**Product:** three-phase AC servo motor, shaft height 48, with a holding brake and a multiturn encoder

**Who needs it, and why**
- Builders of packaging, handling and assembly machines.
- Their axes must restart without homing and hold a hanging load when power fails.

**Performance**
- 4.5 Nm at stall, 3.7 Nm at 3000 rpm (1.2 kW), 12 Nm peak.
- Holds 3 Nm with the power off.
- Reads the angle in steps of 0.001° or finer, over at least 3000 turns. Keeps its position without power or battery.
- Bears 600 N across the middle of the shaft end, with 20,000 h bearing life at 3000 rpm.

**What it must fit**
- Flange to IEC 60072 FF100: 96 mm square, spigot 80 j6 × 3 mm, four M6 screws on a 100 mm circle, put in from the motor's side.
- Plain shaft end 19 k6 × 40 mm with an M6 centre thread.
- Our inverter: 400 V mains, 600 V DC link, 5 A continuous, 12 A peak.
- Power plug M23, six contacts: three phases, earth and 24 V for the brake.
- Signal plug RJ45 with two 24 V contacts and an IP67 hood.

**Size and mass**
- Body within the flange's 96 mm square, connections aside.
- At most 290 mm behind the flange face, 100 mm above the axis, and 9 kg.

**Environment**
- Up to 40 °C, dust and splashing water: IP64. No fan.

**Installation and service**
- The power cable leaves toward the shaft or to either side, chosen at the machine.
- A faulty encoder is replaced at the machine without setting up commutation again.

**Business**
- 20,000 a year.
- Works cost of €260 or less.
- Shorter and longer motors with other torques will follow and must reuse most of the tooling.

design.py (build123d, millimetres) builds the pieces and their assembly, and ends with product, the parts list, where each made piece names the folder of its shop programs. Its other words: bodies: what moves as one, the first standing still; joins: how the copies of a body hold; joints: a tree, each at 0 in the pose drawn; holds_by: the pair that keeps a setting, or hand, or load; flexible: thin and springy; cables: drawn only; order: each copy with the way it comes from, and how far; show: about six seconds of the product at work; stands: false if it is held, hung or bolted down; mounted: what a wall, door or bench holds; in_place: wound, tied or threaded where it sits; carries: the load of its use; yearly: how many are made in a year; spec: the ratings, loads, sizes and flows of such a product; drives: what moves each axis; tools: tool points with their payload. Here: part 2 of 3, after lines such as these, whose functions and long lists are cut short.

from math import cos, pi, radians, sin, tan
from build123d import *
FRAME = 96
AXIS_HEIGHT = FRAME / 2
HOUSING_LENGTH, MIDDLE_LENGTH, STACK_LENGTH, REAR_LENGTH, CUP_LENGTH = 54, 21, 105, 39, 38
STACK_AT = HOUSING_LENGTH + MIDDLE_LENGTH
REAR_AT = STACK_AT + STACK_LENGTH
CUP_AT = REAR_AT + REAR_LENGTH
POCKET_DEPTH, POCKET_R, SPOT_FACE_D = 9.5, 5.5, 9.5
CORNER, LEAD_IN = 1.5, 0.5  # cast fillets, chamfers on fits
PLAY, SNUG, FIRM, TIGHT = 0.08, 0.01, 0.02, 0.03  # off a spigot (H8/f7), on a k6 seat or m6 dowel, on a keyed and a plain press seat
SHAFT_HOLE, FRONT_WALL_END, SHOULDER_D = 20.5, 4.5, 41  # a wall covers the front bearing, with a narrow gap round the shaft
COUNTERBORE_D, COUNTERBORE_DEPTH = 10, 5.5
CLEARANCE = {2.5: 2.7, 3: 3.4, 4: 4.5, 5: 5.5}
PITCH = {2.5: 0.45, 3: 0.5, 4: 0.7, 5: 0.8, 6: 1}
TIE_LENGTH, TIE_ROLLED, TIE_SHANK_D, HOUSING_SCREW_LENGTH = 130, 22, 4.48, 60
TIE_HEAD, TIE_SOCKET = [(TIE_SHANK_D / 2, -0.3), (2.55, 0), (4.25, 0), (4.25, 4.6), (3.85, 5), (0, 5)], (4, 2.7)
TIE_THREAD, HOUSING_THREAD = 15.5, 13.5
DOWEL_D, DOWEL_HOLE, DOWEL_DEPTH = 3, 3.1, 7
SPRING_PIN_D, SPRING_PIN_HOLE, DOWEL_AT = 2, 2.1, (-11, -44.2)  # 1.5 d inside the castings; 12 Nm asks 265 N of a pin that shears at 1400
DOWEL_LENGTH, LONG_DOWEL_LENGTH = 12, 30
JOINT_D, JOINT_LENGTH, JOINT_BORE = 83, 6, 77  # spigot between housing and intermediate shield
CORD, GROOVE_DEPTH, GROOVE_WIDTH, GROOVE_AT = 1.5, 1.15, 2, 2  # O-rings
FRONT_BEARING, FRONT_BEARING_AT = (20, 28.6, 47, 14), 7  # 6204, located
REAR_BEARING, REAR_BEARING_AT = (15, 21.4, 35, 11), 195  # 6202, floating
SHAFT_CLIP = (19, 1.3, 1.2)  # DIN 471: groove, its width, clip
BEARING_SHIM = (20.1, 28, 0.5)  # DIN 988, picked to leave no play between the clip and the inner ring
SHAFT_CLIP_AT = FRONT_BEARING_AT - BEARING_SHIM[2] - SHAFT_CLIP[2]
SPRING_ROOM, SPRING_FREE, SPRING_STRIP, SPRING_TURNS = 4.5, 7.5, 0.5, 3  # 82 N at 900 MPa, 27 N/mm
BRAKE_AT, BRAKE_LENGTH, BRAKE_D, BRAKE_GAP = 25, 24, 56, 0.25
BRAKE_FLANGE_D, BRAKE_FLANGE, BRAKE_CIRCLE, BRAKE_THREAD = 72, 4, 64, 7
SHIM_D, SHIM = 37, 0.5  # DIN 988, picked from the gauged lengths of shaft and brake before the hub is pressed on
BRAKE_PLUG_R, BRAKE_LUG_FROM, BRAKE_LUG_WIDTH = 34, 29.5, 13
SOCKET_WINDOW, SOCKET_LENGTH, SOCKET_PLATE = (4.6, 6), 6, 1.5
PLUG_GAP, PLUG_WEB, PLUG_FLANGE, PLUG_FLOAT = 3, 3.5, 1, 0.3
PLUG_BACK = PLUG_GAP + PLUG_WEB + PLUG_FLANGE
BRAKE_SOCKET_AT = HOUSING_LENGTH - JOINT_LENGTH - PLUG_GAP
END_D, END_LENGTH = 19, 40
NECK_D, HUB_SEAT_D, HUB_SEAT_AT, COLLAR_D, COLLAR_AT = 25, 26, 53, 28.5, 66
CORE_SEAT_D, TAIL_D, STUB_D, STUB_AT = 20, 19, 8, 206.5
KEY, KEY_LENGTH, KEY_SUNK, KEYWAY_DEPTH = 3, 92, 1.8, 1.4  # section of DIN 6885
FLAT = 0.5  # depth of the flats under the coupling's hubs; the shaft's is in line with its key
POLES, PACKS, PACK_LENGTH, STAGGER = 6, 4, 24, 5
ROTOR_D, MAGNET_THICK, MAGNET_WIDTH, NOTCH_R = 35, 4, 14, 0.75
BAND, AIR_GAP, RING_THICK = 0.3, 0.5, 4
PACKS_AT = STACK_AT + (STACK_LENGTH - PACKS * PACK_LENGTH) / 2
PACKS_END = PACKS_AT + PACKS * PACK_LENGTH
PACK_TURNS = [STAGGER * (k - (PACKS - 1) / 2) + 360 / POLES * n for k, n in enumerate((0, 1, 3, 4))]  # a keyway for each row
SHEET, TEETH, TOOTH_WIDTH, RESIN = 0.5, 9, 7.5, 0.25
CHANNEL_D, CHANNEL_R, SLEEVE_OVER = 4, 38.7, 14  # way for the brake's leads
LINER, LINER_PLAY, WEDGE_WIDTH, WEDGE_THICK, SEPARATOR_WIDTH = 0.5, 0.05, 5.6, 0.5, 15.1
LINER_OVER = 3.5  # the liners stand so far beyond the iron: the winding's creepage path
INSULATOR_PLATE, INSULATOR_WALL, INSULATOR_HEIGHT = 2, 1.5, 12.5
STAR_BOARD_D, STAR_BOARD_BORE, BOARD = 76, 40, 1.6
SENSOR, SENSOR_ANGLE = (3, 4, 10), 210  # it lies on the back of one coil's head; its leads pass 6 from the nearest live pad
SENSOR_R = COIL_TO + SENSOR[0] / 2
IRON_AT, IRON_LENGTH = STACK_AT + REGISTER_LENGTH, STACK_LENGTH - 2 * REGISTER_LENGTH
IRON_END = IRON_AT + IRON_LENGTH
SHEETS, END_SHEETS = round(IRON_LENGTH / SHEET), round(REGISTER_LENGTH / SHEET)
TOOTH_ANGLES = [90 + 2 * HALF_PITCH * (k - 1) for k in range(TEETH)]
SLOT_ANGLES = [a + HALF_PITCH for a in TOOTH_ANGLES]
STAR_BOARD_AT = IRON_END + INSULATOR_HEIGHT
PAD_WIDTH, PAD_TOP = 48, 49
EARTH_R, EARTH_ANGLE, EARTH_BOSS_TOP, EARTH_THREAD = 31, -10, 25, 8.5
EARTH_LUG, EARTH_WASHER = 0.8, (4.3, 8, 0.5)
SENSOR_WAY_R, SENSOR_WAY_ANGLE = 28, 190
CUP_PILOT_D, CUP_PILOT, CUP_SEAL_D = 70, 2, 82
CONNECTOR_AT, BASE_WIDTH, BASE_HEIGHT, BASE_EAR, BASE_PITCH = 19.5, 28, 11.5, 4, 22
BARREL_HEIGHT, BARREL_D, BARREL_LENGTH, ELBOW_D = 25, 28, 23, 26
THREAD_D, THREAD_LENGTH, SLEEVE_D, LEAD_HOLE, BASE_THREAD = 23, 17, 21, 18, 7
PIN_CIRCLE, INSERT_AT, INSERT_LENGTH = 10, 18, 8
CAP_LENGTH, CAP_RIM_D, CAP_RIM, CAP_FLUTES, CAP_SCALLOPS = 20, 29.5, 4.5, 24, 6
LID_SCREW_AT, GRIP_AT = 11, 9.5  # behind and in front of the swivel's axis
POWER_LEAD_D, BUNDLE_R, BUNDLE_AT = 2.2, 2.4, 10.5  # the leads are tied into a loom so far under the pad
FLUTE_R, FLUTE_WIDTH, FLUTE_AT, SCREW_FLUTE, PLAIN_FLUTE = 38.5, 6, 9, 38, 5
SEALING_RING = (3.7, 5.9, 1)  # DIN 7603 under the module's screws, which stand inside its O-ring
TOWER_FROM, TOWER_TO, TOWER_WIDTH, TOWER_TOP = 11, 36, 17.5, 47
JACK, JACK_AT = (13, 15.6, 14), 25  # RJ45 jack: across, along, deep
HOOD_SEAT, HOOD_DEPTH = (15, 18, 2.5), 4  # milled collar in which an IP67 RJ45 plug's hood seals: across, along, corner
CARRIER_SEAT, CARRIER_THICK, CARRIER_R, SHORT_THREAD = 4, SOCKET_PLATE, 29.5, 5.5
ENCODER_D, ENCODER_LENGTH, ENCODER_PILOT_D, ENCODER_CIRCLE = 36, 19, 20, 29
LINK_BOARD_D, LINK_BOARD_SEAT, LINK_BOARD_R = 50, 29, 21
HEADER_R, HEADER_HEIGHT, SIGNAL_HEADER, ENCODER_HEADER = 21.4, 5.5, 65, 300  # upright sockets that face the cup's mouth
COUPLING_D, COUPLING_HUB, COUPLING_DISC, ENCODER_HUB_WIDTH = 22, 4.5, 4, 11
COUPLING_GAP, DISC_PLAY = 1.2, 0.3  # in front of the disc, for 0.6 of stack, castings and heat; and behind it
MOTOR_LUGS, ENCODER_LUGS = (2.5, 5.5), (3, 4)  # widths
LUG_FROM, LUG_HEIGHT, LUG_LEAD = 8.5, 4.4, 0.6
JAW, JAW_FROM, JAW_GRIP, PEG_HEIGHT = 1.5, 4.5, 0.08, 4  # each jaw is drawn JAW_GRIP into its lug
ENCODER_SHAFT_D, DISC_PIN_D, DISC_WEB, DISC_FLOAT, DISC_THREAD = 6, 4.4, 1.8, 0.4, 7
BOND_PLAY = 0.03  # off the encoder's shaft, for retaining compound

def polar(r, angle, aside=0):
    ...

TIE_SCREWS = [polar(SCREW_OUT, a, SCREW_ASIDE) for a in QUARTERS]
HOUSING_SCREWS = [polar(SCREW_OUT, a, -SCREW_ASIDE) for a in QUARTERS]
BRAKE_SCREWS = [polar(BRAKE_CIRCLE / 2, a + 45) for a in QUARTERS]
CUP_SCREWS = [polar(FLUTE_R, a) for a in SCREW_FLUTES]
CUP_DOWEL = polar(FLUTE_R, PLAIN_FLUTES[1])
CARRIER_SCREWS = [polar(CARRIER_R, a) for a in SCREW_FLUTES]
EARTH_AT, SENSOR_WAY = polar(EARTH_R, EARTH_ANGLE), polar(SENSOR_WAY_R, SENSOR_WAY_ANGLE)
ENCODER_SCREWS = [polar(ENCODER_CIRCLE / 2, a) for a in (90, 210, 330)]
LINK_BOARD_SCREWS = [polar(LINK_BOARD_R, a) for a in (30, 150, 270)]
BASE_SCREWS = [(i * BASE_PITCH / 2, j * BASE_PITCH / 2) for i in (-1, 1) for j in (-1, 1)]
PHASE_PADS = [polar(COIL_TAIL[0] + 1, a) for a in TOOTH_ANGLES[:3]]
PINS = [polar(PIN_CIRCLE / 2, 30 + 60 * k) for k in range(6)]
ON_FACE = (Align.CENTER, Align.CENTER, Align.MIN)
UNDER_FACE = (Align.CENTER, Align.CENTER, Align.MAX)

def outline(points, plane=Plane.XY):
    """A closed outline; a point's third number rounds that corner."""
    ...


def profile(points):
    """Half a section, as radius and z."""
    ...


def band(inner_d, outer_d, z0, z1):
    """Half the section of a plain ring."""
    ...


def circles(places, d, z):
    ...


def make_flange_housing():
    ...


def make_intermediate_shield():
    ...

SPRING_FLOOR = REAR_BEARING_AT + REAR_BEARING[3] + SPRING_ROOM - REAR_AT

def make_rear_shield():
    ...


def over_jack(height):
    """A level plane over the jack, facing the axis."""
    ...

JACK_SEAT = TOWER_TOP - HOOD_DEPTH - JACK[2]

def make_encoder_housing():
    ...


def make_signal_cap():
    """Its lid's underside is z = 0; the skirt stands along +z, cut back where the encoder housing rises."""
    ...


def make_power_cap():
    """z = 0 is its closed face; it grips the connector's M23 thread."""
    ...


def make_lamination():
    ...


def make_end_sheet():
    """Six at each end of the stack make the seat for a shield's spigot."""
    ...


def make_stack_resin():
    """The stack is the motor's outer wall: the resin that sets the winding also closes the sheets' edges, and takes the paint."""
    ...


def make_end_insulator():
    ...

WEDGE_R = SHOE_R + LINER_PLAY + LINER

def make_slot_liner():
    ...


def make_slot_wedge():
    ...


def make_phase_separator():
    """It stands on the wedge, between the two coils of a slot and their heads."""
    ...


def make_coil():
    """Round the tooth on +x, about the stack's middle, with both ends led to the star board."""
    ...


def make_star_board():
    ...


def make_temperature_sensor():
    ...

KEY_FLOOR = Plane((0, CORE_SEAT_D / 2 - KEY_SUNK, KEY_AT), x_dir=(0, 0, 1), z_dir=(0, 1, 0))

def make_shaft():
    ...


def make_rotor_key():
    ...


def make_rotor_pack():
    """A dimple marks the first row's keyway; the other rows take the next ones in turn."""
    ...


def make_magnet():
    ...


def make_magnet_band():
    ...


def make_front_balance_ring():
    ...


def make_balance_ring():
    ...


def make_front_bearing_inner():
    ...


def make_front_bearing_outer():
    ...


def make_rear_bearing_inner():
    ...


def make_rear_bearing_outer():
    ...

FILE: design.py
def circlip(groove_d, free_d, thick, eye_r):
    """An open ring from its groove to its free edge, with two eyes for the pliers."""
    with BuildPart() as clip:
        with BuildSketch():
            Circle(max(groove_d, free_d) / 2)
            Circle(min(groove_d, free_d) / 2, mode=Mode.SUBTRACT)
            with Locations((-3.5, eye_r), (3.5, eye_r)):
                Circle(2.4)
                Circle(1, mode=Mode.SUBTRACT)
            Rectangle(3, FRAME, align=(Align.CENTER, Align.MIN), mode=Mode.SUBTRACT)
        extrude(amount=thick)
    return clip.part


def make_shaft_circlip():
    return circlip(SHAFT_CLIP[0], 24, SHAFT_CLIP[2], 11.5)


def make_wave_spring():
    """Three turns of three waves, crest to crest, squeezed from their free height and drawn 0.2 into each seat. Each turn is a ring."""
    r, pitch, steps = REAR_BEARING[2] / 2 - 1.75, (SPRING_ROOM + 0.3) / SPRING_TURNS, 12
    rise = (pitch - SPRING_STRIP + 0.1) / 2
    with BuildPart() as spring:
        for turn in range(SPRING_TURNS):
            level, side = (turn - (SPRING_TURNS - 1) / 2) * pitch, (-1) ** turn
            with BuildPart(mode=Mode.PRIVATE) as wave:
                for k in range(steps + 1):
                    a = 120 * k / steps
                    with BuildSketch(Plane((*polar(r, a), level + side * rise * sin(radians(3 * a))), x_dir=(*polar(1, a), 0), z_dir=(*polar(1, a + 90), 0))):
                        Rectangle(2.95 + 0.05 * side, SPRING_STRIP)
                loft()
            with PolarLocations(0, 3):
                add(wave.part)
    return spring.part


def socket_window(r, angle):
    return [(*polar(r + i * SOCKET_WINDOW[0] / 2, angle, j * SOCKET_WINDOW[1] / 2), 0.15) for i, j in ((-1, -1), (1, -1), (1, 1), (-1, 1))]


def make_brake_body():
    """Its pilot enters the bearing's bore and bears on the outer ring alone."""
    pilot, ring = (FRONT_BEARING[2] - PLAY) / 2, FRONT_BEARING_AT + FRONT_BEARING[3] - BRAKE_AT
    with BuildPart() as body:
        revolve(profile([(13.5, 0), (SHOULDER_D / 2, 0), (SHOULDER_D / 2, ring), (pilot - LEAD_IN, ring), (pilot, ring + LEAD_IN), (pilot, 0),
                         (BRAKE_FLANGE_D / 2, 0), (BRAKE_FLANGE_D / 2, BRAKE_FLANGE), (BRAKE_D / 2, BRAKE_FLANGE), (BRAKE_D / 2, BRAKE_LENGTH),
                         (13.5, BRAKE_LENGTH)]), Axis.Z)
        # tab for its socket
        with BuildSketch(Plane.XY.offset(BRAKE_SOCKET_AT - BRAKE_AT)):
            with Locations((0, BRAKE_PLUG_R - 2)):
                RectangleRounded(BRAKE_LUG_WIDTH - 2, 12, 1)
            add(outline(socket_window(BRAKE_PLUG_R, 90)), mode=Mode.SUBTRACT)
        extrude(amount=-SOCKET_PLATE)
        # the potted coil lies back between the two pole faces
        revolve(band(38, 49, BRAKE_LENGTH - 1, BRAKE_LENGTH), Axis.Z, mode=Mode.SUBTRACT)
        extrude(circles(BRAKE_SCREWS, CLEARANCE[3], 0), amount=BRAKE_FLANGE, mode=Mode.SUBTRACT)
    return body.part


ARMATURE_AT = BRAKE_AT + BRAKE_LENGTH + BRAKE_GAP


def make_brake_armature():
    """Armature disc, flat spring and hub, riveted together."""
    end = COLLAR_AT - SHIM - ARMATURE_AT
    with BuildPart() as armature:
        revolve(band(30, BRAKE_D, 0, 3.5), Axis.Z)
        revolve(band(34, 48, 3.5, 4), Axis.Z)
        revolve(profile([(HUB_SEAT_D / 2, 4), (25, 4), (25, 7), (17, 7, 1), (17, end), (HUB_SEAT_D / 2 + LEAD_IN, end),
                         (HUB_SEAT_D / 2, end - LEAD_IN)]), Axis.Z)
        extrude(circles([polar(21, a) for a in (0, 120, 240)], 5, 7), amount=1)
    return armature.part


def make_washer(bore, outside, thick):
    with BuildPart() as washer:
        revolve(band(bore, outside, 0, thick), Axis.Z)
    return washer.part


def flatted_bore(d):
    with BuildSketch() as sketch:
        Circle(d / 2)
        with Locations((0, d / 2 - FLAT)):
            Rectangle(d, d, align=(Align.CENTER, Align.MIN), mode=Mode.SUBTRACT)
    return sketch.sketch


def across(r, angle):
    """An upright plane so far out from the axis, facing outward."""
    return Plane((*polar(r, angle), 0), x_dir=(*polar(1, angle + 90), 0), z_dir=(*polar(1, angle), 0))


def coupling_hub(bore, lugs, width):
    top = COUPLING_HUB + LUG_HEIGHT
    with BuildPart() as hub:
        Box(COUPLING_D + 2, width, COUPLING_HUB, align=ON_FACE)
        for angle, lug in zip((0, 180), lugs):
            side = [(lug / 2, COUPLING_HUB), (lug / 2, top - LUG_LEAD), (lug / 2 - LUG_LEAD, top)]
            extrude(outline(side + [(-y, z) for y, z in side[::-1]], across(LUG_FROM, angle)), amount=COUPLING_D / 2)
        Cylinder(COUPLING_D / 2, top, align=ON_FACE, mode=Mode.INTERSECT)
        extrude(flatted_bore(bore), amount=COUPLING_HUB, mode=Mode.SUBTRACT)
        Cone(bore / 2 + 0.3, bore / 2 - FLAT - 0.1, FLAT + 0.4, align=ON_FACE, mode=Mode.SUBTRACT)
    return hub.part


def make_coupling_hub():
    return coupling_hub(STUB_D, MOTOR_LUGS, COUPLING_D + 2)


def make_encoder_hub():
    return coupling_hub(ENCODER_SHAFT_D, ENCODER_LUGS, ENCODER_HUB_WIDTH)


def make_coupling_disc():
    """Four forks round a core; z = 0 faces the motor. A screw's head in the core keeps it on the encoder's shaft, free to slide."""
    forks = [(angle, lug / 2 - JAW_GRIP) for angle, lug in zip((0, 180, 90, 270), MOTOR_LUGS + ENCODER_LUGS)]
    with BuildPart() as disc:
        with BuildSketch():
            Circle(JAW_FROM + 0.5)
            for angle, half in forks:
                with Locations(polar(COUPLING_D / 4, angle)):
                    Rectangle(COUPLING_D / 2, 2 * (half + JAW), rotation=angle)
            for angle, half in forks:
                with Locations(polar(JAW_FROM + COUPLING_D / 4, angle)):
                    RectangleRounded(COUPLING_D / 2, 2 * half, 0.6, rotation=angle, mode=Mode.SUBTRACT)
            Circle(COUPLING_D / 2, mode=Mode.INTERSECT)
            SlotOverall(DISC_PIN_D + 2 * DISC_FLOAT, DISC_PIN_D + DISC_FLOAT, rotation=90, mode=Mode.SUBTRACT)
        extrude(amount=COUPLING_DISC)
        Cylinder(JAW_FROM - 1.2, COUPLING_DISC - DISC_WEB, align=ON_FACE, mode=Mode.SUBTRACT)
        # each fork flares on the face where its lug enters
        for angle, half in forks:
            mouth, throat = (COUPLING_DISC, COUPLING_DISC - LUG_LEAD) if angle % 180 else (0, LUG_LEAD)
            flare = [(half + LUG_LEAD, mouth), (half, throat), (-half, throat), (-half - LUG_LEAD, mouth)]
            extrude(outline(flare, across(LUG_FROM - 1.5, angle)), amount=COUPLING_D / 4, dir=(*polar(1, angle), 0), mode=Mode.SUBTRACT)
        # a peg stands beside the encoder's hub; on a disc that is turned over it lands on the motor's
        with BuildSketch(Plane.XY.offset(COUPLING_DISC)):
            with Locations((LUG_FROM + 0.5, forks[0][1] + JAW / 2)):
                RectangleRounded(2.5, JAW - 0.1, 0.4)
        extrude(amount=PEG_HEIGHT, taper=1)
    return disc.part


def make_encoder_carrier():
    with BuildPart() as carrier:
        with BuildSketch():
            Circle(CUP_PILOT_D / 2 - 0.1)
            Circle(ENCODER_PILOT_D / 2 + 0.05, mode=Mode.SUBTRACT)
            add(circles(CARRIER_SCREWS + ENCODER_SCREWS, CLEARANCE[3], 0), mode=Mode.SUBTRACT)
            add(outline(socket_window(SENSOR_WAY_R, SENSOR_WAY_ANGLE)), mode=Mode.SUBTRACT)
        extrude(amount=CARRIER_THICK)
    return carrier.part


def make_encoder_body():
    with BuildPart() as body:
        Cylinder(ENCODER_D / 2, ENCODER_LENGTH, align=ON_FACE)
        chamfer(body.edges().group_by(Axis.Z)[-1], 1)
        Cylinder(ENCODER_PILOT_D / 2, CARRIER_THICK, align=UNDER_FACE)
        Cylinder(ENCODER_SHAFT_D / 2 + 0.06, 2 * 12, mode=Mode.SUBTRACT)
        extrude(circles(ENCODER_SCREWS, 3, 0), amount=SHORT_THREAD + 0.5, mode=Mode.SUBTRACT)
    return body.part


ENCODER_AT = CUP_AT + CARRIER_SEAT
DISC_AT = STUB_AT + COUPLING_HUB + COUPLING_GAP
ENCODER_HUB_AT = DISC_AT + COUPLING_DISC + DISC_PLAY + COUPLING_HUB
DISC_SCREW_AT = DISC_AT + COUPLING_DISC - DISC_WEB - 0.2


def make_encoder_shaft():
    """A flat for the hub, and a tapped pin that passes through the disc."""
    r, pin = (ENCODER_SHAFT_D - BOND_PLAY) / 2, DISC_PIN_D / 2
    tip, end = DISC_SCREW_AT - ENCODER_AT, ENCODER_HUB_AT - COUPLING_HUB - ENCODER_AT
    with BuildPart() as shaft:
        revolve(profile([(0, tip), (pin, tip), (pin, end), (r - 0.3, end), (r, end + 0.3), (r, 11.5), (0, 11.5)]), Axis.Z)
        with Locations((0, ENCODER_SHAFT_D / 2 - FLAT, end)):
            Box(ENCODER_SHAFT_D, 2 * FLAT, COUPLING_HUB, align=(Align.CENTER, Align.MIN, Align.MIN), mode=Mode.SUBTRACT)
        extrude(circles([(0, 0)], 3, tip), amount=DISC_THREAD, mode=Mode.SUBTRACT)
    return shaft.part


def make_interface_board():
    with BuildPart() as board:
        Cylinder(LINK_BOARD_D / 2, BOARD, align=ON_FACE)
        extrude(circles(LINK_BOARD_SCREWS, CLEARANCE[2.5], 0), amount=BOARD, mode=Mode.SUBTRACT)
    return board.part


def make_signal_jack():
    """z = 0 is its mouth, which takes an RJ45 plug to IEC 60603-7."""
    with BuildPart() as jack:
        with BuildSketch():
            RectangleRounded(JACK[0], JACK[1], 1)
        extrude(amount=JACK[2])
        with BuildSketch():
            with Locations((1.5, 0)):
                Rectangle(6.9, 11.9)
            with Locations((-2.5, 0)):
                Rectangle(2, 6.2)
                Rectangle(5, 4.1)
        extrude(amount=JACK[2] - 1.5, mode=Mode.SUBTRACT)
    return jack.part


def make_connector_base():
    with BuildPart() as base:
        with BuildSketch():
            RectangleRounded(BASE_WIDTH, BASE_WIDTH, 3)
        extrude(amount=BASE_HEIGHT - 3.5)
        chamfer(base.edges().group_by(Axis.Z)[-1], 0.6)
        revolve(profile([(0, 0), (BASE_WIDTH / 2 - 0.1, 0), (BASE_WIDTH / 2 - 0.1, BASE_HEIGHT - 3), (ELBOW_D / 2 - 0.3, BASE_HEIGHT), (0, BASE_HEIGHT)]), Axis.Z)
        with BuildSketch(Plane.XY.offset(BASE_EAR)):
            with GridLocations(BASE_PITCH + 4, BASE_PITCH + 4, 2, 2):
                RectangleRounded(10, 10, 3)
        extrude(amount=BASE_HEIGHT, mode=Mode.SUBTRACT)
        extrude(circles(BASE_SCREWS, 3.2, 0), amount=BASE_EAR, mode=Mode.SUBTRACT)
        revolve(profile([(0, 0), (LEAD_HOLE / 2, 0), (LEAD_HOLE / 2, 3), (SLEEVE_D / 2, 3), (SLEEVE_D / 2, BASE_HEIGHT), (0, BASE_HEIGHT)]),
                Axis.Z, mode=Mode.SUBTRACT)
        revolve(band(SLEEVE_D, SLEEVE_D + 2 * GROOVE_WIDTH, 0, GROOVE_DEPTH), Axis.Z, mode=Mode.SUBTRACT)
    return base.part


BARREL = Plane((0, 0, BARREL_HEIGHT), x_dir=(0, -1, 0), z_dir=(-1, 0, 0))


def make_connector_elbow():
    """It swivels about z; its mouth looks along -x."""
    r, neck, top, bore = BARREL_D / 2, ELBOW_D / 2, BARREL_HEIGHT + BARREL_D / 2, LEAD_HOLE / 2
    with BuildPart() as elbow:
        revolve(profile([(0, 3), (SLEEVE_D / 2 - 0.02, 3), (SLEEVE_D / 2 - 0.02, BASE_HEIGHT), (neck - 0.6, BASE_HEIGHT), (neck - 0.2, BASE_HEIGHT + 0.6),
                         (neck - 0.2, BARREL_HEIGHT + neck - 0.4, neck - 1.5), (0, BARREL_HEIGHT + neck - 0.4)]), Axis.Z)
        with Locations(BARREL):
            Cylinder(neck, BARREL_LENGTH, align=ON_FACE)
            Cylinder(THREAD_D / 2, BARREL_LENGTH + THREAD_LENGTH, align=ON_FACE)
        with Locations(BARREL.offset(12)):
            Cone(neck, r, 2, align=ON_FACE)
        with Locations(BARREL.offset(14)):
            Cylinder(r, BARREL_LENGTH - 14, align=ON_FACE)
        # ribbed lid
        with BuildSketch(BARREL.offset(-7)):
            Circle(r + 0.3)
            Rectangle(BARREL_D + 2, BARREL_D, align=(Align.CENTER, Align.MIN), mode=Mode.INTERSECT)
            with Locations(*[polar(r + 1.3, 90 + side * a) for side in (-1, 1) for a in (30, 45, 60, 75)]):
                Circle(1.7, mode=Mode.SUBTRACT)
        extrude(amount=BARREL_LENGTH + 6)
        # spine over the top and down the back, with the lid's screw
        extrude(outline([(1 - BARREL_LENGTH, top - 4), (1 - BARREL_LENGTH, top + 0.6), (16, top + 1.2, 1.5), (17, top - 7, 3), (15.5, BASE_HEIGHT + 1.5, 1),
                         (5, BASE_HEIGHT + 1.5), (5, top - 4)], Plane.XZ), amount=4.5, both=True)
        with Locations((LID_SCREW_AT, 0, top)):
            Cylinder(3.6, 1.7, align=ON_FACE)
        with BuildSketch(Plane.XY.offset(top + 1.7)):
            with Locations((LID_SCREW_AT, 0)):
                Circle(2.9)
                Circle(2.4, mode=Mode.SUBTRACT)
                RegularPolygon(1, 6, major_radius=False)
        extrude(amount=-1.2, mode=Mode.SUBTRACT)
        # the lid's cheeks run out into the spine, and its seam crosses the back
        with BuildSketch(BARREL.offset(-7)):
            Circle(r - 0.4)
            Rectangle(BARREL_D, BARREL_D, align=(Align.CENTER, Align.MIN), mode=Mode.INTERSECT)
        with BuildSketch(BARREL.offset(-15.5)):
            with Locations((0, r - 7)):
                Ellipse(4.3, 6.5)
                Rectangle(BARREL_D, BARREL_D, align=(Align.CENTER, Align.MIN), mode=Mode.INTERSECT)
        loft(ruled=True)
        with BuildSketch(Plane.XY.offset(top - 9.5)):
            with Locations((neck + 0.5, 0)):
                Rectangle(5, 10, align=(Align.MIN, Align.CENTER))
                Rectangle(2.8, 8.2, align=(Align.MIN, Align.CENTER), mode=Mode.SUBTRACT)
        extrude(amount=0.4, mode=Mode.SUBTRACT)
        # a hollow for the fingers on each side, under the lid
        extrude(circles([(-GRIP_AT, side * (neck + 4)) for side in (-1, 1)], 10, BARREL_HEIGHT), amount=-8, mode=Mode.SUBTRACT)
        # way for the leads
        Cylinder(bore, BARREL_HEIGHT + bore - 1, align=ON_FACE, mode=Mode.SUBTRACT)
        with Locations(BARREL):
            Cylinder(bore + 0.5, BARREL_LENGTH + THREAD_LENGTH, align=ON_FACE, mode=Mode.SUBTRACT)
    return elbow.part


def make_connector_insert():
    """Six pins: U, V, W, earth, brake plus and brake minus."""
    with BuildPart() as insert:
        Cylinder(LEAD_HOLE / 2 + 0.5, INSERT_LENGTH, align=ON_FACE)
        extrude(circles(PINS, 2, -2), amount=INSERT_LENGTH + 12)
    return insert.part


def make_earth_terminal():
    with BuildPart() as terminal:
        with BuildSketch():
            Circle(4)
            Rectangle(3.6, 11, align=(Align.CENTER, Align.MIN))
            Circle(4.3 / 2, mode=Mode.SUBTRACT)
        extrude(amount=-EARTH_LUG)
        with Locations(Location((0, 6, -1.9), (-90, 0, 0))):
            Cylinder(1.7, 5, align=ON_FACE)
    return terminal.part


def make_lead_sleeve():
    """It lies on the brake's leads and keeps them from the sheets' edges."""
    with BuildPart() as sleeve:
        revolve(band(CHANNEL_D - 0.7, CHANNEL_D - 0.1, -SLEEVE_OVER, IRON_LENGTH + SLEEVE_OVER), Axis.Z)
    return sleeve.part


def plug_nose(play=0):
    """Keyed by a rib, with a pointed end that finds the socket."""
    with BuildPart() as nose:
        with BuildSketch(Plane.XY.offset(-PLUG_GAP)):
            Rectangle(2.6, 4.2)
        extrude(amount=PLUG_GAP + 2.8 + play)
        chamfer(nose.edges().group_by(Axis.Z)[-1], 0.8)
        with BuildSketch(Plane.XY.offset(-PLUG_GAP)):
            Rectangle(1.7, 1, align=(Align.MIN, Align.CENTER))
        extrude(amount=PLUG_GAP + 1.5 + play)
    return nose.part


def make_panel_socket():
    """It snaps into a plate whose face toward the plug is z = 0."""
    thick, half = SOCKET_WINDOW[0] - 0.1, SOCKET_WINDOW[1] / 2 - 0.05
    side = [(half + 1, -0.8), (half + 1, 0), (half, 0), (half, SOCKET_PLATE), (half + 0.45, SOCKET_PLATE), (half, 4), (half, SOCKET_LENGTH)]
    with BuildPart() as socket:
        extrude(outline(side + [(-y, z) for y, z in side[::-1]], Plane.YZ), amount=thick / 2, both=True)
        add(plug_nose(0.5), mode=Mode.SUBTRACT)
    return socket.part


def make_panel_plug():
    """As it stands in its socket: a flange on one side of the cast web, two barbed arms on the other."""
    half, web = SOCKET_WINDOW[1] / 2, -PLUG_GAP - PLUG_WEB
    side = [(half + 1.5, -PLUG_BACK), (half + 1.5, web), (half, web), (half, -PLUG_GAP), (half + PLUG_FLOAT + 0.4, -PLUG_GAP), (half, -1.3),
            (half - 0.45, -1.3), (half - 0.45, web), (2.1, web), (2.1, -PLUG_GAP)]
    with BuildPart() as plug:
        extrude(outline(side + [(-y, z) for y, z in side[::-1]], Plane.YZ), amount=SOCKET_WINDOW[0] / 2 - 0.1, both=True)
        add(plug_nose())
    return plug.part


def make_cable_tie():
    bundle = BUNDLE_R + POWER_LEAD_D / 2
    with BuildPart() as tie:
        with BuildSketch():
            Circle(bundle + 1)
            with Locations((bundle + 1.3, 0)):
                RectangleRounded(2.6, 3.6, 0.5)
            Circle(bundle, mode=Mode.SUBTRACT)
        extrude(amount=2.5)
    return tie.part


def make_o_ring(bore):
    with BuildPart() as ring:
        Torus((bore + CORD) / 2, CORD / 2)
    return ring.part


def make_cap_screw(size, length):
    """ISO 4762."""
    head, key = {2.5: (4.5, 2), 3: (5.5, 2.5), 4: (7, 3), 5: (8.5, 4)}[size]
    with BuildPart() as screw:
        revolve(profile([(0, -length), (0.38 * size, -length), (size / 2, 0.12 * size - length), (size / 2, 0), (head / 2, 0),
                         (head / 2, size, size / 10), (0, size)]), Axis.Z)
        with BuildSketch(Plane.XY.offset(size)):
            RegularPolygon(key / 2, 6, major_radius=False)
        extrude(amount=-0.55 * size, mode=Mode.SUBTRACT)
    return screw.part


def make_tie_screw():
    """M5, with the head of ISO 4762 on a shank of the thread's blank size."""
    shank, run_out = TIE_SHANK_D / 2, TIE_ROLLED - TIE_LENGTH
    with BuildPart() as screw:
        revolve(profile([(0, -TIE_LENGTH), (2.5, -TIE_LENGTH), (2.5, run_out), (shank, run_out), *TIE_HEAD]), Axis.Z)
        with BuildSketch(Plane.XY.offset(TIE_HEAD[-1][1])):
            RegularPolygon(TIE_SOCKET[0] / 2, 6, major_radius=False)
        extrude(amount=-TIE_SOCKET[1], mode=Mode.SUBTRACT)
    return screw.part


def make_button_screw():
    """ISO 7380, M3 x 6."""
    with BuildPart() as screw:
        revolve(profile([(0, -6), (1.15, -6), (1.5, -5.65), (1.5, 0), (2.85, 0), (2.85, 0.3), (2.1, 1.3, 2), (1.25, 1.65), (0, 1.65)]), Axis.Z)
        with BuildSketch(Plane.XY.offset(0.65)):
            RegularPolygon(1, 6, major_radius=False)
        extrude(amount=1, mode=Mode.SUBTRACT)
    return screw.part


def make_dowel(length, d=DOWEL_D):
    with BuildPart() as dowel:
        Cylinder((d + SNUG) / 2, length, align=ON_FACE)
        chamfer(dowel.edges().filter_by(GeomType.CIRCLE), 0.3)
    return dowel.part


def make_spring_pin(length):
    """ISO 8752, as it sits closed up in its hole."""
    with BuildPart() as pin:
        add(make_dowel(length, SPRING_PIN_D))
        with BuildSketch():
            Circle(SPRING_PIN_D / 2 - 0.4)
            Rectangle(SPRING_PIN_D, 0.2, align=(Align.MIN, Align.CENTER))
        extrude(amount=length, mode=Mode.SUBTRACT)
    return pin.part


def point(station, place=(0, 0)):
    """A place across the axis, so far behind the flange face."""
    return [station, place[0], AXIS_HEIGHT + place[1]]


def rearward(station, place=(0, 0), turn=0):
    return Plane(tuple(point(station, place)), x_dir=(0, *polar(1, turn)), z_dir=(1, 0, 0)).location


def forward(station, place=(0, 0), turn=180):
    return Plane(tuple(point(station, place)), x_dir=(0, *polar(1, turn)), z_dir=(-1, 0, 0)).location


PAD = point(REAR_AT + CONNECTOR_AT, (0, PAD_TOP))

if __name__ == "__main__":
    lamination, end_sheet, insulator = make_lamination(), make_end_sheet(), make_end_insulator()
    liner, wedge, separator, coil = make_slot_liner(), make_slot_wedge(), make_phase_separator(), make_coil()
    pack, magnet, socket, plug = make_rotor_pack(), make_magnet(), make_panel_socket(), make_panel_plug()
    tie_screw, housing_screw = make_tie_screw(), make_cap_screw(5, HOUSING_SCREW_LENGTH)
    short_screw, module_screw, board_screw = make_cap_screw(3, 10), make_cap_screw(3, 16), make_cap_screw(2.5, 6)
    button_screw, sealing_ring = make_button_screw(), make_washer(*SEALING_RING)
    pad, tower = Location(tuple(PAD)), rearward(CUP_AT) * over_jack(TOWER_TOP).location
    brake_port, sensor_port = forward(BRAKE_SOCKET_AT, (0, BRAKE_PLUG_R), 90), rearward(ENCODER_AT - CARRIER_THICK, SENSOR_WAY, SENSOR_WAY_ANGLE)
    assembly = Compound(children=[
        rearward(0) * make_flange_housing(),  # Flange housing-1
        rearward(HOUSING_LENGTH) * make_intermediate_shield(),  # Intermediate shield-1
        rearward(REAR_AT) * make_rear_shield(),  # Rear shield-1
        rearward(CUP_AT) * make_encoder_housing(),  # Encoder housing-1
        *[rearward(IRON_AT + k * SHEET) * lamination for k in range(SHEETS)],  # Stator lamination
        *[rearward(start + k * SHEET) * end_sheet for start in (STACK_AT, IRON_END) for k in range(END_SHEETS)],  # End sheet
        rearward(STACK_AT) * make_stack_resin(),  # Stack resin-1
        *[place * insulator for place in (forward(IRON_AT), rearward(IRON_END))],  # End insulator
        *[rearward(IRON_AT - LINER_OVER, turn=a) * liner for a in SLOT_ANGLES],  # Slot liner
        *[rearward(IRON_AT - LINER_OVER, polar(WEDGE_R, a), a) * wedge for a in SLOT_ANGLES],  # Slot wedge
        *[rearward(IRON_AT + IRON_LENGTH / 2, polar(WEDGE_R + WEDGE_THICK, a), a) * separator for a in SLOT_ANGLES],  # Phase separator
        *[rearward(IRON_AT + IRON_LENGTH / 2, turn=a) * coil for a in TOOTH_ANGLES],  # Stator coil
        rearward(IRON_END + INSULATOR_PLATE, polar(SENSOR_R, SENSOR_ANGLE), SENSOR_ANGLE) * make_temperature_sensor(),  # Temperature sensor-1
        rearward(STAR_BOARD_AT) * make_star_board(),  # Star board-1
        rearward(IRON_AT, (0, CHANNEL_R)) * make_lead_sleeve(),  # Lead sleeve-1
        *[forward(HOUSING_LENGTH + POCKET_DEPTH, p) * tie_screw for p in TIE_SCREWS],  # Tie screw
        *[forward(COUNTERBORE_DEPTH, p) * housing_screw for p in HOUSING_SCREWS],  # Housing screw

        rearward(HOUSING_LENGTH + (MIDDLE_LENGTH - LONG_DOWEL_LENGTH) / 2, DOWEL_AT) * make_spring_pin(LONG_DOWEL_LENGTH),  # Long dowel-1
        forward(REAR_AT + DOWEL_DEPTH, DOWEL_AT) * make_spring_pin(DOWEL_LENGTH),  # Earth pin-1
        rearward(CUP_AT - DOWEL_DEPTH, CUP_DOWEL) * make_dowel(DOWEL_LENGTH),  # Dowel-1
        rearward(HOUSING_LENGTH - GROOVE_AT - GROOVE_WIDTH / 2) * make_o_ring(JOINT_D - 2 * GROOVE_DEPTH),  # Housing O-ring-1
        rearward(0) * make_shaft(),  # Shaft-1
        rearward(0) * KEY_FLOOR.location * make_rotor_key(),  # Rotor key-1
        *[rearward(PACKS_AT + k * PACK_LENGTH, turn=a) * pack for k, a in enumerate(PACK_TURNS)],  # Rotor pack
        *[rearward(PACKS_AT + k * PACK_LENGTH + 0.1, turn=a + 360 * n / POLES) * magnet for k, a in enumerate(PACK_TURNS) for n in range(POLES)],  # Rotor magnet
        rearward(PACKS_AT) * make_magnet_band(),  # Magnet band-1
        forward(PACKS_AT) * make_front_balance_ring(),  # Front balance ring-1
        forward(PACKS_END + RING_THICK) * make_balance_ring(),  # Balance ring-1
        rearward(FRONT_BEARING_AT) * make_front_bearing_inner(),  # Front bearing inner-1
        rearward(FRONT_BEARING_AT) * make_front_bearing_outer(),  # Front bearing outer-1
        rearward(REAR_BEARING_AT) * make_rear_bearing_inner(),  # Rear bearing inner-1
        rearward(REAR_BEARING_AT) * make_rear_bearing_outer(),  # Rear bearing outer-1
        forward(FRONT_BEARING_AT) * make_washer(*BEARING_SHIM),  # Bearing shim-1
        rearward(SHAFT_CLIP_AT) * make_shaft_circlip(),  # Shaft circlip-1
        rearward(REAR_AT + SPRING_FLOOR - SPRING_ROOM / 2) * make_wave_spring(),  # Wave spring-1
        rearward(BRAKE_AT) * make_brake_body(),  # Brake body-1
        brake_port * socket,  # Brake socket-1
        brake_port * plug,  # Brake plug-1
        rearward(ARMATURE_AT) * make_brake_armature(),  # Brake armature-1
        forward(COLLAR_AT) * make_washer(HUB_SEAT_D + 0.1, SHIM_D, SHIM),  # Brake shim-1
        *[rearward(BRAKE_AT + BRAKE_FLANGE, p) * short_screw for p in BRAKE_SCREWS],  # Brake screw
        rearward(REAR_AT + EARTH_BOSS_TOP, EARTH_AT, 20) * make_earth_terminal(),  # Earth terminal-1
        forward(REAR_AT + EARTH_BOSS_TOP - EARTH_LUG, EARTH_AT) * make_washer(*EARTH_WASHER),  # Earth washer-1
        forward(REAR_AT + EARTH_BOSS_TOP - EARTH_LUG - EARTH_WASHER[2], EARTH_AT) * make_cap_screw(4, 8),  # Earth screw-1
        pad * Location((0, 0, GROOVE_DEPTH / 2)) * make_o_ring(SLEEVE_D),  # Connector O-ring-1
        pad * Location((0, 0, -BUNDLE_AT)) * make_cable_tie(),  # Cable tie-1
        pad * make_connector_base(),  # Connector base-1
        pad * make_connector_elbow(),  # Connector elbow-1
        pad * BARREL.offset(INSERT_AT).location * make_connector_insert(),  # Connector insert-1
        *[pad * Location((*p, BASE_EAR)) * short_screw for p in BASE_SCREWS],  # Connector screw
        rearward(PAD[0] - BARREL_LENGTH - CAP_LENGTH, (0, PAD_TOP + BARREL_HEIGHT)) * make_power_cap(),  # Power cap-1
        rearward(STUB_AT) * make_coupling_hub(),  # Coupling hub-1
        forward(ENCODER_HUB_AT, turn=90) * make_encoder_hub(),  # Encoder hub-1
        forward(DISC_SCREW_AT) * button_screw,  # Disc screw-1
        rearward(DISC_AT) * make_coupling_disc(),  # Coupling disc-1
        rearward(ENCODER_AT - CARRIER_THICK) * make_encoder_carrier(),  # Encoder carrier-1
        sensor_port * socket,  # Sensor socket-1
        sensor_port * plug,  # Sensor plug-1
        rearward(ENCODER_AT) * make_encoder_body(),  # Encoder body-1
        rearward(ENCODER_AT, turn=-90) * make_encoder_shaft(),  # Encoder shaft-1
        *[forward(ENCODER_AT - CARRIER_THICK, p) * button_screw for p in ENCODER_SCREWS],  # Encoder screw
        *[forward(ENCODER_AT - CARRIER_THICK, p) * button_screw for p in CARRIER_SCREWS],  # Carrier screw
        forward(CUP_AT + LINK_BOARD_SEAT) * make_interface_board(),  # Interface board-1
        *[forward(CUP_AT + LINK_BOARD_SEAT - BOARD, p) * board_screw for p in LINK_BOARD_SCREWS],  # Board screw
        tower * Location((0, 0, HOOD_DEPTH)) * make_signal_jack(),  # Signal jack-1
        tower * make_signal_cap(),  # Signal cap-1
        rearward(CUP_AT - GROOVE_DEPTH / 2) * make_o_ring(CUP_SEAL_D),  # Module O-ring-1
        *[rearward(CUP_AT + FLUTE_AT, p) * sealing_ring for p in CUP_SCREWS],  # Sealing ring
        *[rearward(CUP_AT + FLUTE_AT + SEALING_RING[2], p) * module_screw for p in CUP_SCREWS],  # Module screw
    ])

PAINT = "#34383a paint"


def copies(name, count):
    return [f"{name}-{k + 1}" for k in range(count)]


def tapped(size, places, z0, z1):
    return [{"male": False, "d": size, "pitch": PITCH[size], "from": [*p, z0], "to": [*p, z1]} for p in places]


def put(names, way, travel):
    return {"put": [names] if isinstance(names, str) else names, "from": way, "travel": travel}


def lead(d, colour, *points):
    return {"d": d, "finish": f"{colour} plastic", "through": [p if isinstance(p[0], str) else ["frame", *p] for p in points]}


FRONT, REAR, UP, DOWN = [-1, 0, 0], [1, 0, 0], [0, 0, 1], [0, 0, -1]
STACK = copies("End sheet", 2 * END_SHEETS)[:END_SHEETS] + copies("Stator lamination", SHEETS) + copies("End sheet", 2 * END_SHEETS)[END_SHEETS:]
CONNECTOR = "M23 x 1 angled power receptacle, 6 pins, 630 V 30 A, with a 330 degree friction swivel"
BRAKE = "permanent-magnet holding brake 24 V 0.5 A 4 Nm"
SENSOR_CONNECTOR = "keyed blind-mate panel connector, 2 gold pins, 50 V 1 A, 125 C"
BRAKE_CONNECTOR = "keyed blind-mate panel connector, 2 pins, 50 V 3 A, 125 C"
ENCODER = "absolute encoder core 5 V, 20 bits a turn, 4096 turns by gears, 115 C"


def to_pin(k):
    """Through the tie and up the connector's neck, where the slim loom twists freely, to the back of pin k."""
    (aside, high), (y, x) = PINS[k], (2 * BUNDLE_R / PIN_CIRCLE * v for v in PINS[k])
    return [([PAD[0] + x, y, PAD[2] - BUNDLE_AT], UP), ["connector", [PAD[0] + x, y, PAD[2] + BARREL_HEIGHT - 13], UP],
            ["connector", [PAD[0] - INSERT_AT + 2, aside, PAD[2] + BARREL_HEIGHT + high], FRONT]]


BOARD_FACE = CUP_AT + LINK_BOARD_SEAT - BOARD
STAR_FACE = STAR_BOARD_AT + BOARD


def phase_lead(colour, k, side):
    """The outer two bow toward the rear, which is their slack."""
    bow = [(point(PAD[0] + 8, (side * 13, 26)), [0, -side, 0.2]), (point(PAD[0] + 4, (side * 4.5, 30)), [-0.6, -side * 0.55, 0.6])]
    return lead(POWER_LEAD_D, colour, (point(STAR_FACE, PHASE_PADS[k]), REAR), *(bow if side else []), *to_pin(k))


def brake_leads(colour, side, pin):
    """From the coil to the socket on it; from the plug through the sleeve, and by a loop of slack into the loom."""
    y, loop = side * 0.8, PAD[0] - 2 - side * 0.8
    return [lead(1.5, colour, (point(BRAKE_AT + 7, (y, BRAKE_D / 2)), UP), (point(BRAKE_SOCKET_AT - SOCKET_LENGTH, (y, BRAKE_PLUG_R)), REAR)),
            lead(1.5, colour, (point(BRAKE_SOCKET_AT + PLUG_BACK, (y, BRAKE_PLUG_R)), REAR), (point(IRON_AT - SLEEVE_OVER, (y, CHANNEL_R)), REAR),
                 (point(IRON_AT + IRON_LENGTH / 2, (y, CHANNEL_R)), REAR), (point(IRON_END + SLEEVE_OVER, (y, CHANNEL_R)), REAR),
                 (point(loop, (-7, 37.5)), [0, -1, -0.3]), (point(loop, (-14, 31)), DOWN), (point(loop, (-8, 25.5)), [0, 1, 0]), *to_pin(pin))]


def round_axis(station, r, angle, sense):
    return (point(station, polar(r, angle)), [0, *polar(sense, angle + 90)])


def to_header(angle, aside=0):
    """Straight down into a keyed socket on the interface board."""
    return (point(BOARD_FACE - HEADER_HEIGHT, polar(HEADER_R, angle, aside)), REAR)


def sensor_leads(colour, side):
    """Doubly insulated from the winding to the plug, with a loop so that this is snapped in while the shield is off; plain from socket to board."""
    aside, r, carrier = side * 0.85, 32 - side * 0.85, ENCODER_AT - CARRIER_THICK
    start = polar(SENSOR_R + 0.2, SENSOR_ANGLE, aside)
    return [lead(1.6, colour, (point(IRON_END + INSULATOR_PLATE + SENSOR[2], start), REAR), (point(STAR_FACE + 2, start), REAR),
                 round_axis(STAR_FACE + 9, r + 5.5, SENSOR_ANGLE + 15, 1), round_axis(STAR_FACE + 9, r + 5.5, SENSOR_ANGLE + 65, 1),
                 (point(STAR_FACE + 10, polar(32, SENSOR_ANGLE + 77, -aside)), [0, *polar(-1, SENSOR_ANGLE + 77)]),
                 round_axis(STAR_FACE + 11, 26 + aside, SENSOR_ANGLE + 65, -1), round_axis(STAR_FACE + 13, 26 + aside, SENSOR_ANGLE + 5, -1),
                 (point(carrier - PLUG_BACK, polar(SENSOR_WAY_R + aside, SENSOR_WAY_ANGLE)), REAR)),
            lead(0.9, colour, (point(carrier + SOCKET_LENGTH, polar(SENSOR_WAY_R, SENSOR_WAY_ANGLE, aside)), REAR), to_header(SENSOR_WAY_ANGLE, aside))]


product = {
    "name": "AC servo motor",
    "yearly": 20000,
    "pieces": {
        "Flange housing": {"folder": "flange_housing", "material": "aluminium A380", "finish": PAINT, "inside": "aluminium"},
        "Intermediate shield": {"folder": "intermediate_shield", "material": "aluminium A380", "finish": PAINT},
        "Rear shield": {"folder": "rear_shield", "material": "aluminium A380", "finish": PAINT, "threads": tapped(5, TIE_SCREWS, 0, TIE_THREAD)},
        "Encoder housing": {"folder": "encoder_housing", "material": "aluminium A380", "finish": PAINT},
        # the strip is bought annealed and insulated on both faces (C5)
        "Stator lamination": {"folder": "stator_lamination", "material": "electrical steel M400-50A", "finish": "steel"},
        "End sheet": {"folder": "end_sheet", "material": "electrical steel M400-50A", "finish": "steel"},
        # it carries the class F winding; PPS bears that heat, and is V0 by nature
        "End insulator": {"folder": "end_insulator", "material": "PPS-GF40", "finish": "#e6dcc0 plastic"},
        "Slot liner": {"folder": "slot_liner", "material": "PPSU", "finish": "#f0ead8 plastic"},
        "Slot wedge": {"folder": "slot_wedge", "material": "PPSU", "finish": "#f0ead8 plastic"},
        "Phase separator": {"folder": "phase_separator", "material": "PPSU", "finish": "#f0ead8 plastic"},
        "Star board": {"folder": "star_board", "material": "FR4", "finish": "green plastic"},
        "Shaft": {"folder": "shaft", "material": "steel C45", "finish": "steel"},
        "Rotor pack": {"folder": "rotor_pack", "material": "sintered steel", "finish": "steel"},
        "Balance ring": {"folder": "balance_ring", "material": "aluminium 6061-T6", "finish": "aluminium"},
        "Front balance ring": {"folder": "front_balance_ring", "material": "aluminium 6061-T6", "finish": "aluminium"},
        "Coupling hub": {"folder": "coupling_hub", "material": "sintered steel", "finish": "steel"},
        "Encoder hub": {"folder": "encoder_hub", "material": "sintered steel", "finish": "steel"},
        "Coupling disc": {"folder": "coupling_disc", "material": "PPSU", "finish": "black plastic", "flexible": True},
        "Encoder carrier": {"folder": "encoder_carrier", "material": "galvanised steel DX51D", "finish": "zinc steel"},
        "Interface board": {"folder": "interface_board", "material": "FR4", "finish": "green plastic"},
        "Power cap": {"folder": "power_cap", "material": "LDPE", "finish": "#34383a plastic"},
        "Signal cap": {"folder": "signal_cap", "material": "TPE", "finish": "#2c3030 plastic"},
        "Tie screw": {"folder": "tie_screw", "material": "bolt steel 23MnB4", "finish": "blackened steel",
                      "threads": [{"male": True, "d": 5, "pitch": PITCH[5], "from": [0, 0, TIE_ROLLED - TIE_LENGTH], "to": [0, 0, -TIE_LENGTH]}]},
        # the resin also fills the winding; only its film on the stack is drawn
        "Stack resin": {"bought": "epoxy impregnating resin, class F", "material": "resin", "finish": PAINT},
        # the wire is bought and wound on the teeth; each coil is drawn as one body
        "Stator coil": {"bought": "enamelled copper winding wire 0.8 mm, class 200, 60 turns", "material": "copper", "finish": "copper", "grams": 65},
        # the sensor and its leads are the barrier between the winding and the 24 V circuit
        "Temperature sensor": {"bought": "Pt1000 winding temperature sensor, bead and leads doubly sleeved, reinforced insulation 6 kV to IEC 61800-5-1",
                               "finish": "white plastic", "grams": 0.5},
        "Rotor key": {"bought": f"key steel DIN 6880 {KEY} x {KEY} x {KEY_LENGTH}, round ends", "material": "steel", "finish": "steel"},
        "Rotor magnet": {"bought": f"NdFeB loaf magnet N45SH {MAGNET_WIDTH} x {MAGNET_THICK} x 23.8, nickel plated", "finish": "nickel", "grams": 8.8},
        "Magnet band": {"bought": "glass-fibre epoxy banding tape 0.3 mm", "finish": "#d8d2a8 plastic", "grams": 6},
        # both bearings are ordered for a hot motor and k6 seats: 2RS with FKM seals, clearance C3, polyurea grease for 160 C
        "Front bearing inner": {"bought": "BEARING 6204"},
        "Front bearing outer": {"bought": "BEARING 6204"},
        "Rear bearing inner": {"bought": "BEARING 6202"},
        "Rear bearing outer": {"bought": "BEARING 6202"},
        "Bearing shim": {"bought": "shim ring DIN 988 20 x 28 x 0.5", "material": "steel", "finish": "steel"},
        "Shaft circlip": {"bought": "circlip DIN 471 20 x 1.2", "material": "spring steel", "finish": "blackened steel", "flexible": True},
        "Wave spring": {"bought": f"crest-to-crest wave spring 34.5 x 28.5 x {SPRING_STRIP}, {SPRING_TURNS} turns, free height {SPRING_FREE}",
                        "material": "spring steel", "finish": "blackened steel", "flexible": True},
        "Brake body": {"bought": BRAKE, "material": "steel", "finish": "zinc steel", "grams": 380},
        "Brake armature": {"bought": BRAKE, "material": "steel", "finish": "steel", "grams": 110},
        "Brake shim": {"bought": "shim ring DIN 988 26 x 37 x 0.5", "material": "steel", "finish": "steel"},
        "Encoder body": {"bought": ENCODER, "finish": "aluminium", "grams": 55, "threads": tapped(3, ENCODER_SCREWS, 0, SHORT_THREAD + 0.5)},
        "Encoder shaft": {"bought": ENCODER, "material": "steel", "finish": "steel", "grams": 5,
                          "threads": tapped(3, [(0, 0)], DISC_SCREW_AT - ENCODER_AT, DISC_SCREW_AT - ENCODER_AT + DISC_THREAD)},
        "Connector base": {"bought": CONNECTOR, "material": "zinc", "finish": PAINT, "grams": 24},
        "Connector elbow": {"bought": CONNECTOR, "material": "zinc", "finish": PAINT, "grams": 90},
        "Connector insert": {"bought": CONNECTOR, "finish": "#a02820 plastic", "grams": 8},
        "Signal jack": {"bought": "RJ45 socket with two 24 V contacts, potted, with leads", "finish": "nickel", "grams": 5},
        "Earth terminal": {"bought": "crimp ring terminal DIN 46234 4-1.5", "material": "copper", "finish": "tin", "grams": 1},
        "Lead sleeve": {"bought": "spiral-wound polyester insulating sleeve 3.3 x 0.3", "material": "PET", "finish": "#f0ead8 plastic"},
        "Sensor socket": {"bought": SENSOR_CONNECTOR, "material": "PA6", "finish": "white plastic"},  # PA6 stands for PA46
        "Sensor plug": {"bought": SENSOR_CONNECTOR, "material": "PA6", "finish": "white plastic"},
        "Brake socket": {"bought": BRAKE_CONNECTOR, "material": "PA6", "finish": "white plastic"},
        "Brake plug": {"bought": BRAKE_CONNECTOR, "material": "PA6", "finish": "white plastic"},
        "Cable tie": {"bought": "cable tie 2.5 x 100, heat stabilised", "material": "PA6", "finish": "white plastic", "flexible": True},
        "Housing O-ring": {"bought": "ORING 80.7x1.5", "material": "rubber FKM"},
        "Module O-ring": {"bought": "ORING 82x1.5", "material": "rubber FKM"},
        "Connector O-ring": {"bought": "ORING 21x1.5", "material": "rubber FKM"},
        "Sealing ring": {"bought": "soft aluminium sealing ring DIN 7603 A 3.5 x 6", "material": "aluminium", "finish": PAINT},
        "Earth washer": {"bought": "toothed lock washer DIN 6797 A 4.3", "material": "spring steel", "finish": "zinc steel"},
        "Housing screw": {"bought": f"ISO4762 M5x{HOUSING_SCREW_LENGTH}"},
        "Brake screw": {"bought": "ISO4762 M3x10"},
        "Connector screw": {"bought": "ISO4762 M3x10", "finish": PAINT},
        "Module screw": {"bought": "ISO4762 M3x16", "finish": PAINT},
        "Earth screw": {"bought": "ISO4762 M4x8"},
        "Board screw": {"bought": "ISO4762 M2.5x6"},
        "Encoder screw": {"bought": "ISO7380 M3x6"},
        "Carrier screw": {"bought": "ISO7380 M3x6"},
        "Disc screw": {"bought": "ISO7380 M3x6"},
        "Dowel": {"bought": f"ISO2338 3x{DOWEL_LENGTH}"},
        "Long dowel": {"bought": f"slotted spring pin ISO 8752 {SPRING_PIN_D} x {LONG_DOWEL_LENGTH}", "material": "spring steel", "finish": "zinc steel"},
        "Earth pin": {"bought": f"slotted spring pin ISO 8752 {SPRING_PIN_D} x {DOWEL_LENGTH}", "material": "spring steel", "finish": "zinc steel"},
    },
    "bodies": {
        "frame": ["Flange housing-1"],
        "rotor": ["Shaft-1", "Rotor key-1", *copies("Rotor pack", PACKS), *copies("Rotor magnet", PACKS * POLES), "Magnet band-1", "Front balance ring-1",
                  "Balance ring-1", "Front bearing inner-1", "Rear bearing inner-1", "Bearing shim-1", "Shaft circlip-1", "Brake shim-1",
                  "Brake armature-1", "Coupling hub-1", "Coupling disc-1", "Encoder hub-1", "Disc screw-1", "Encoder shaft-1"],
        "connector": ["Connector elbow-1", "Connector insert-1", "Power cap-1"],
    },
    "joins": [
        # four laser seams along the stack
        *[[a, b, "weld"] for a, b in zip(STACK, STACK[1:])],
        # impregnating resin round the winding
        ["End insulator-1", "Stator lamination-1", "glue"], ["End insulator-2", f"Stator lamination-{SHEETS}", "glue"],
        *[[name, "End insulator-2", "glue"] for piece in ("Slot liner", "Stator coil") for name in copies(piece, TEETH)],
        *[[a, b, "glue"] for piece in ("Slot liner", "Phase separator") for a, b in zip(copies("Slot wedge", TEETH), copies(piece, TEETH))],
        ["Stack resin-1", STACK[0], "glue"], *[["Lead sleeve-1", name, "glue"] for name in copies("End insulator", 2)],
        ["Temperature sensor-1", "Stator coil-5", "glue"], ["Star board-1", "End insulator-2", "glue"],
        *[[name, "Star board-1", "solder"] for name in copies("Stator coil", TEETH)],
        ["Intermediate shield-1", STACK[0], "glue"], ["Rear shield-1", STACK[-1], "glue"],
        # a spring pin bites into each end of the welded stack and into its shield: it clocks them and bonds them to earth
        ["Long dowel-1", "Intermediate shield-1", "press"], ["Long dowel-1", STACK[0], "press"],
        ["Earth pin-1", "Rear shield-1", "press"], ["Earth pin-1", STACK[-1], "press"], ["Dowel-1", "Rear shield-1", "press"],
        *[[name, "Shaft-1", "press"] for name in (*copies("Rotor pack", PACKS), "Front balance ring-1", "Balance ring-1", "Brake armature-1",
                                                  "Front bearing inner-1", "Rear bearing inner-1", "Coupling hub-1")],
        ["Encoder hub-1", "Encoder shaft-1", "glue"], ["Coupling disc-1", "Coupling hub-1", "clamp"], ["Coupling disc-1", "Encoder hub-1", "clamp"],
        *[[name, f"Rotor pack-{k // POLES + 1}", "glue"] for k, name in enumerate(copies("Rotor magnet", PACKS * POLES))],
        ["Magnet band-1", "Rotor magnet-1", "glue"], ["Front balance ring-1", "Rotor pack-1", "glue"], ["Balance ring-1", f"Rotor pack-{PACKS}", "glue"],
        ["Shaft circlip-1", "Shaft-1", "snap"], ["Brake socket-1", "Brake body-1", "snap"], ["Brake plug-1", "Intermediate shield-1", "snap"],
        ["Signal jack-1", "Encoder housing-1", "glue"], ["Sensor socket-1", "Encoder carrier-1", "snap"], ["Sensor plug-1", "Rear shield-1", "snap"],
        ["Power cap-1", "Connector elbow-1", "press"], ["Signal cap-1", "Encoder housing-1", "press"],
    ],
    "joints": [
        {"name": "shaft", "type": "hinge", "on": "frame", "moves": "rotor", "at": point(FRONT_BEARING_AT), "axis": REAR},
        {"name": "swivel", "type": "hinge", "on": "frame", "moves": "connector", "at": PAD, "axis": UP, "range": [-135, 195],
         "holds_by": ["Connector base-1", "Connector elbow-1"]},
    ],
    # speed is the rated one; the winding allows 5500 rpm on 600 V, the mechanics 9000
    "drives": [{"joint": "shaft", "by": ["Stator coil-1", "Rotor magnet-1"], "rated": 3.7, "peak": 12, "speed": 3000 * 6, "brake": True}],
    # a motor has no payload: its load is the torque, and the pull of a belt or pinion under "carries"
    "tools": [{"on": "Shaft-1", "at": point(-END_LENGTH / 2), "payload_kg": 0}],
    "carries": [{"on": ["Shaft-1"], "newtons": 600}],
    # Rails, all from the inverter in its cabinet, which also holds the fuses, safe torque off and the brake's output:
    #   motor    600 V DC link, three phases, 3.45 A rated, 12 A peak: power pins U, V, W > 1.5 mm2 leads > star board > coils
    #   earth    earth pin > 1.5 mm2 lead > ring terminal on a screw of its own in the rear shield
    #            > spring pins and tie screws > welded stack and front castings
    #   brake    24 V, 0.5 A: two power pins > 0.5 mm2 pair insulated for 600 V, through the stack's channel > plug > socket > brake coil
    #   signal   24 V, 0.05 A and two data pairs: RJ45 socket > six cores > interface board J1
    #   encoder  5 V, 0.1 A from the interface board, with clock and data pairs: J2 > six cores > encoder core
    #   sensor   Pt1000, 1 mA from the interface board: J3 > two cores > socket in the carrier > plug in the rear shield > winding head
    "cables": [
        phase_lead("black", 0, 1), phase_lead("brown", 1, 0), phase_lead("grey", 2, -1),
        lead(POWER_LEAD_D, "green", (point(REAR_AT + EARTH_BOSS_TOP - 1.9, polar(EARTH_R, EARTH_ANGLE, 11)), [0, *polar(1, EARTH_ANGLE + 90)]),
             (point(PAD[0], (25, 25)), [-0.2, -0.7, 0.7]), (point(PAD[0] - 2, (10, 31)), [0, -1, 0.1]), *to_pin(5)),
        *brake_leads("red", -1, 3),
        *brake_leads("blue", 1, 4),
        *sensor_leads("white", -1),
        *sensor_leads("red", 1),
        # half a turn round the encoder is a service loop: it is plugged in while encoder and carrier lie beside the cup
        lead(2, "grey", (point(ENCODER_AT + 4, polar(ENCODER_D / 2, 90)), [0, *polar(1, 140)]), round_axis(ENCODER_AT + 4, 23, 125, 1),
             round_axis(ENCODER_AT + 5, 23, 175, 1), round_axis(ENCODER_AT + 6, 23, 225, 1), round_axis(ENCODER_AT + 8, 23, 275, 1), to_header(ENCODER_HEADER)),
        # flat cable
        lead(1, "green", (point(CUP_AT + JACK_AT - 4, (0, JACK_SEAT)), DOWN), (point(CUP_AT + 16, (0, 23.5)), FRONT),
             (point(CUP_AT + 11.5, (4.5, 22)), [0, 1, -0.4]), to_header(SIGNAL_HEADER)),
    ],
    "order": [
        # The sheets go on a stepped mandrel that centres the bore and both spigot seats. Pressed between parallel platens,
        # the stack is gauged to STACK_LENGTH within half a sheet, by adding or leaving out laminations, and welded.
        {"put": [STACK[0]]},
        *[put(name, REAR, 1) for name in STACK[1:]],
        put("End insulator-1", FRONT, 15), put("End insulator-2", REAR, 15),
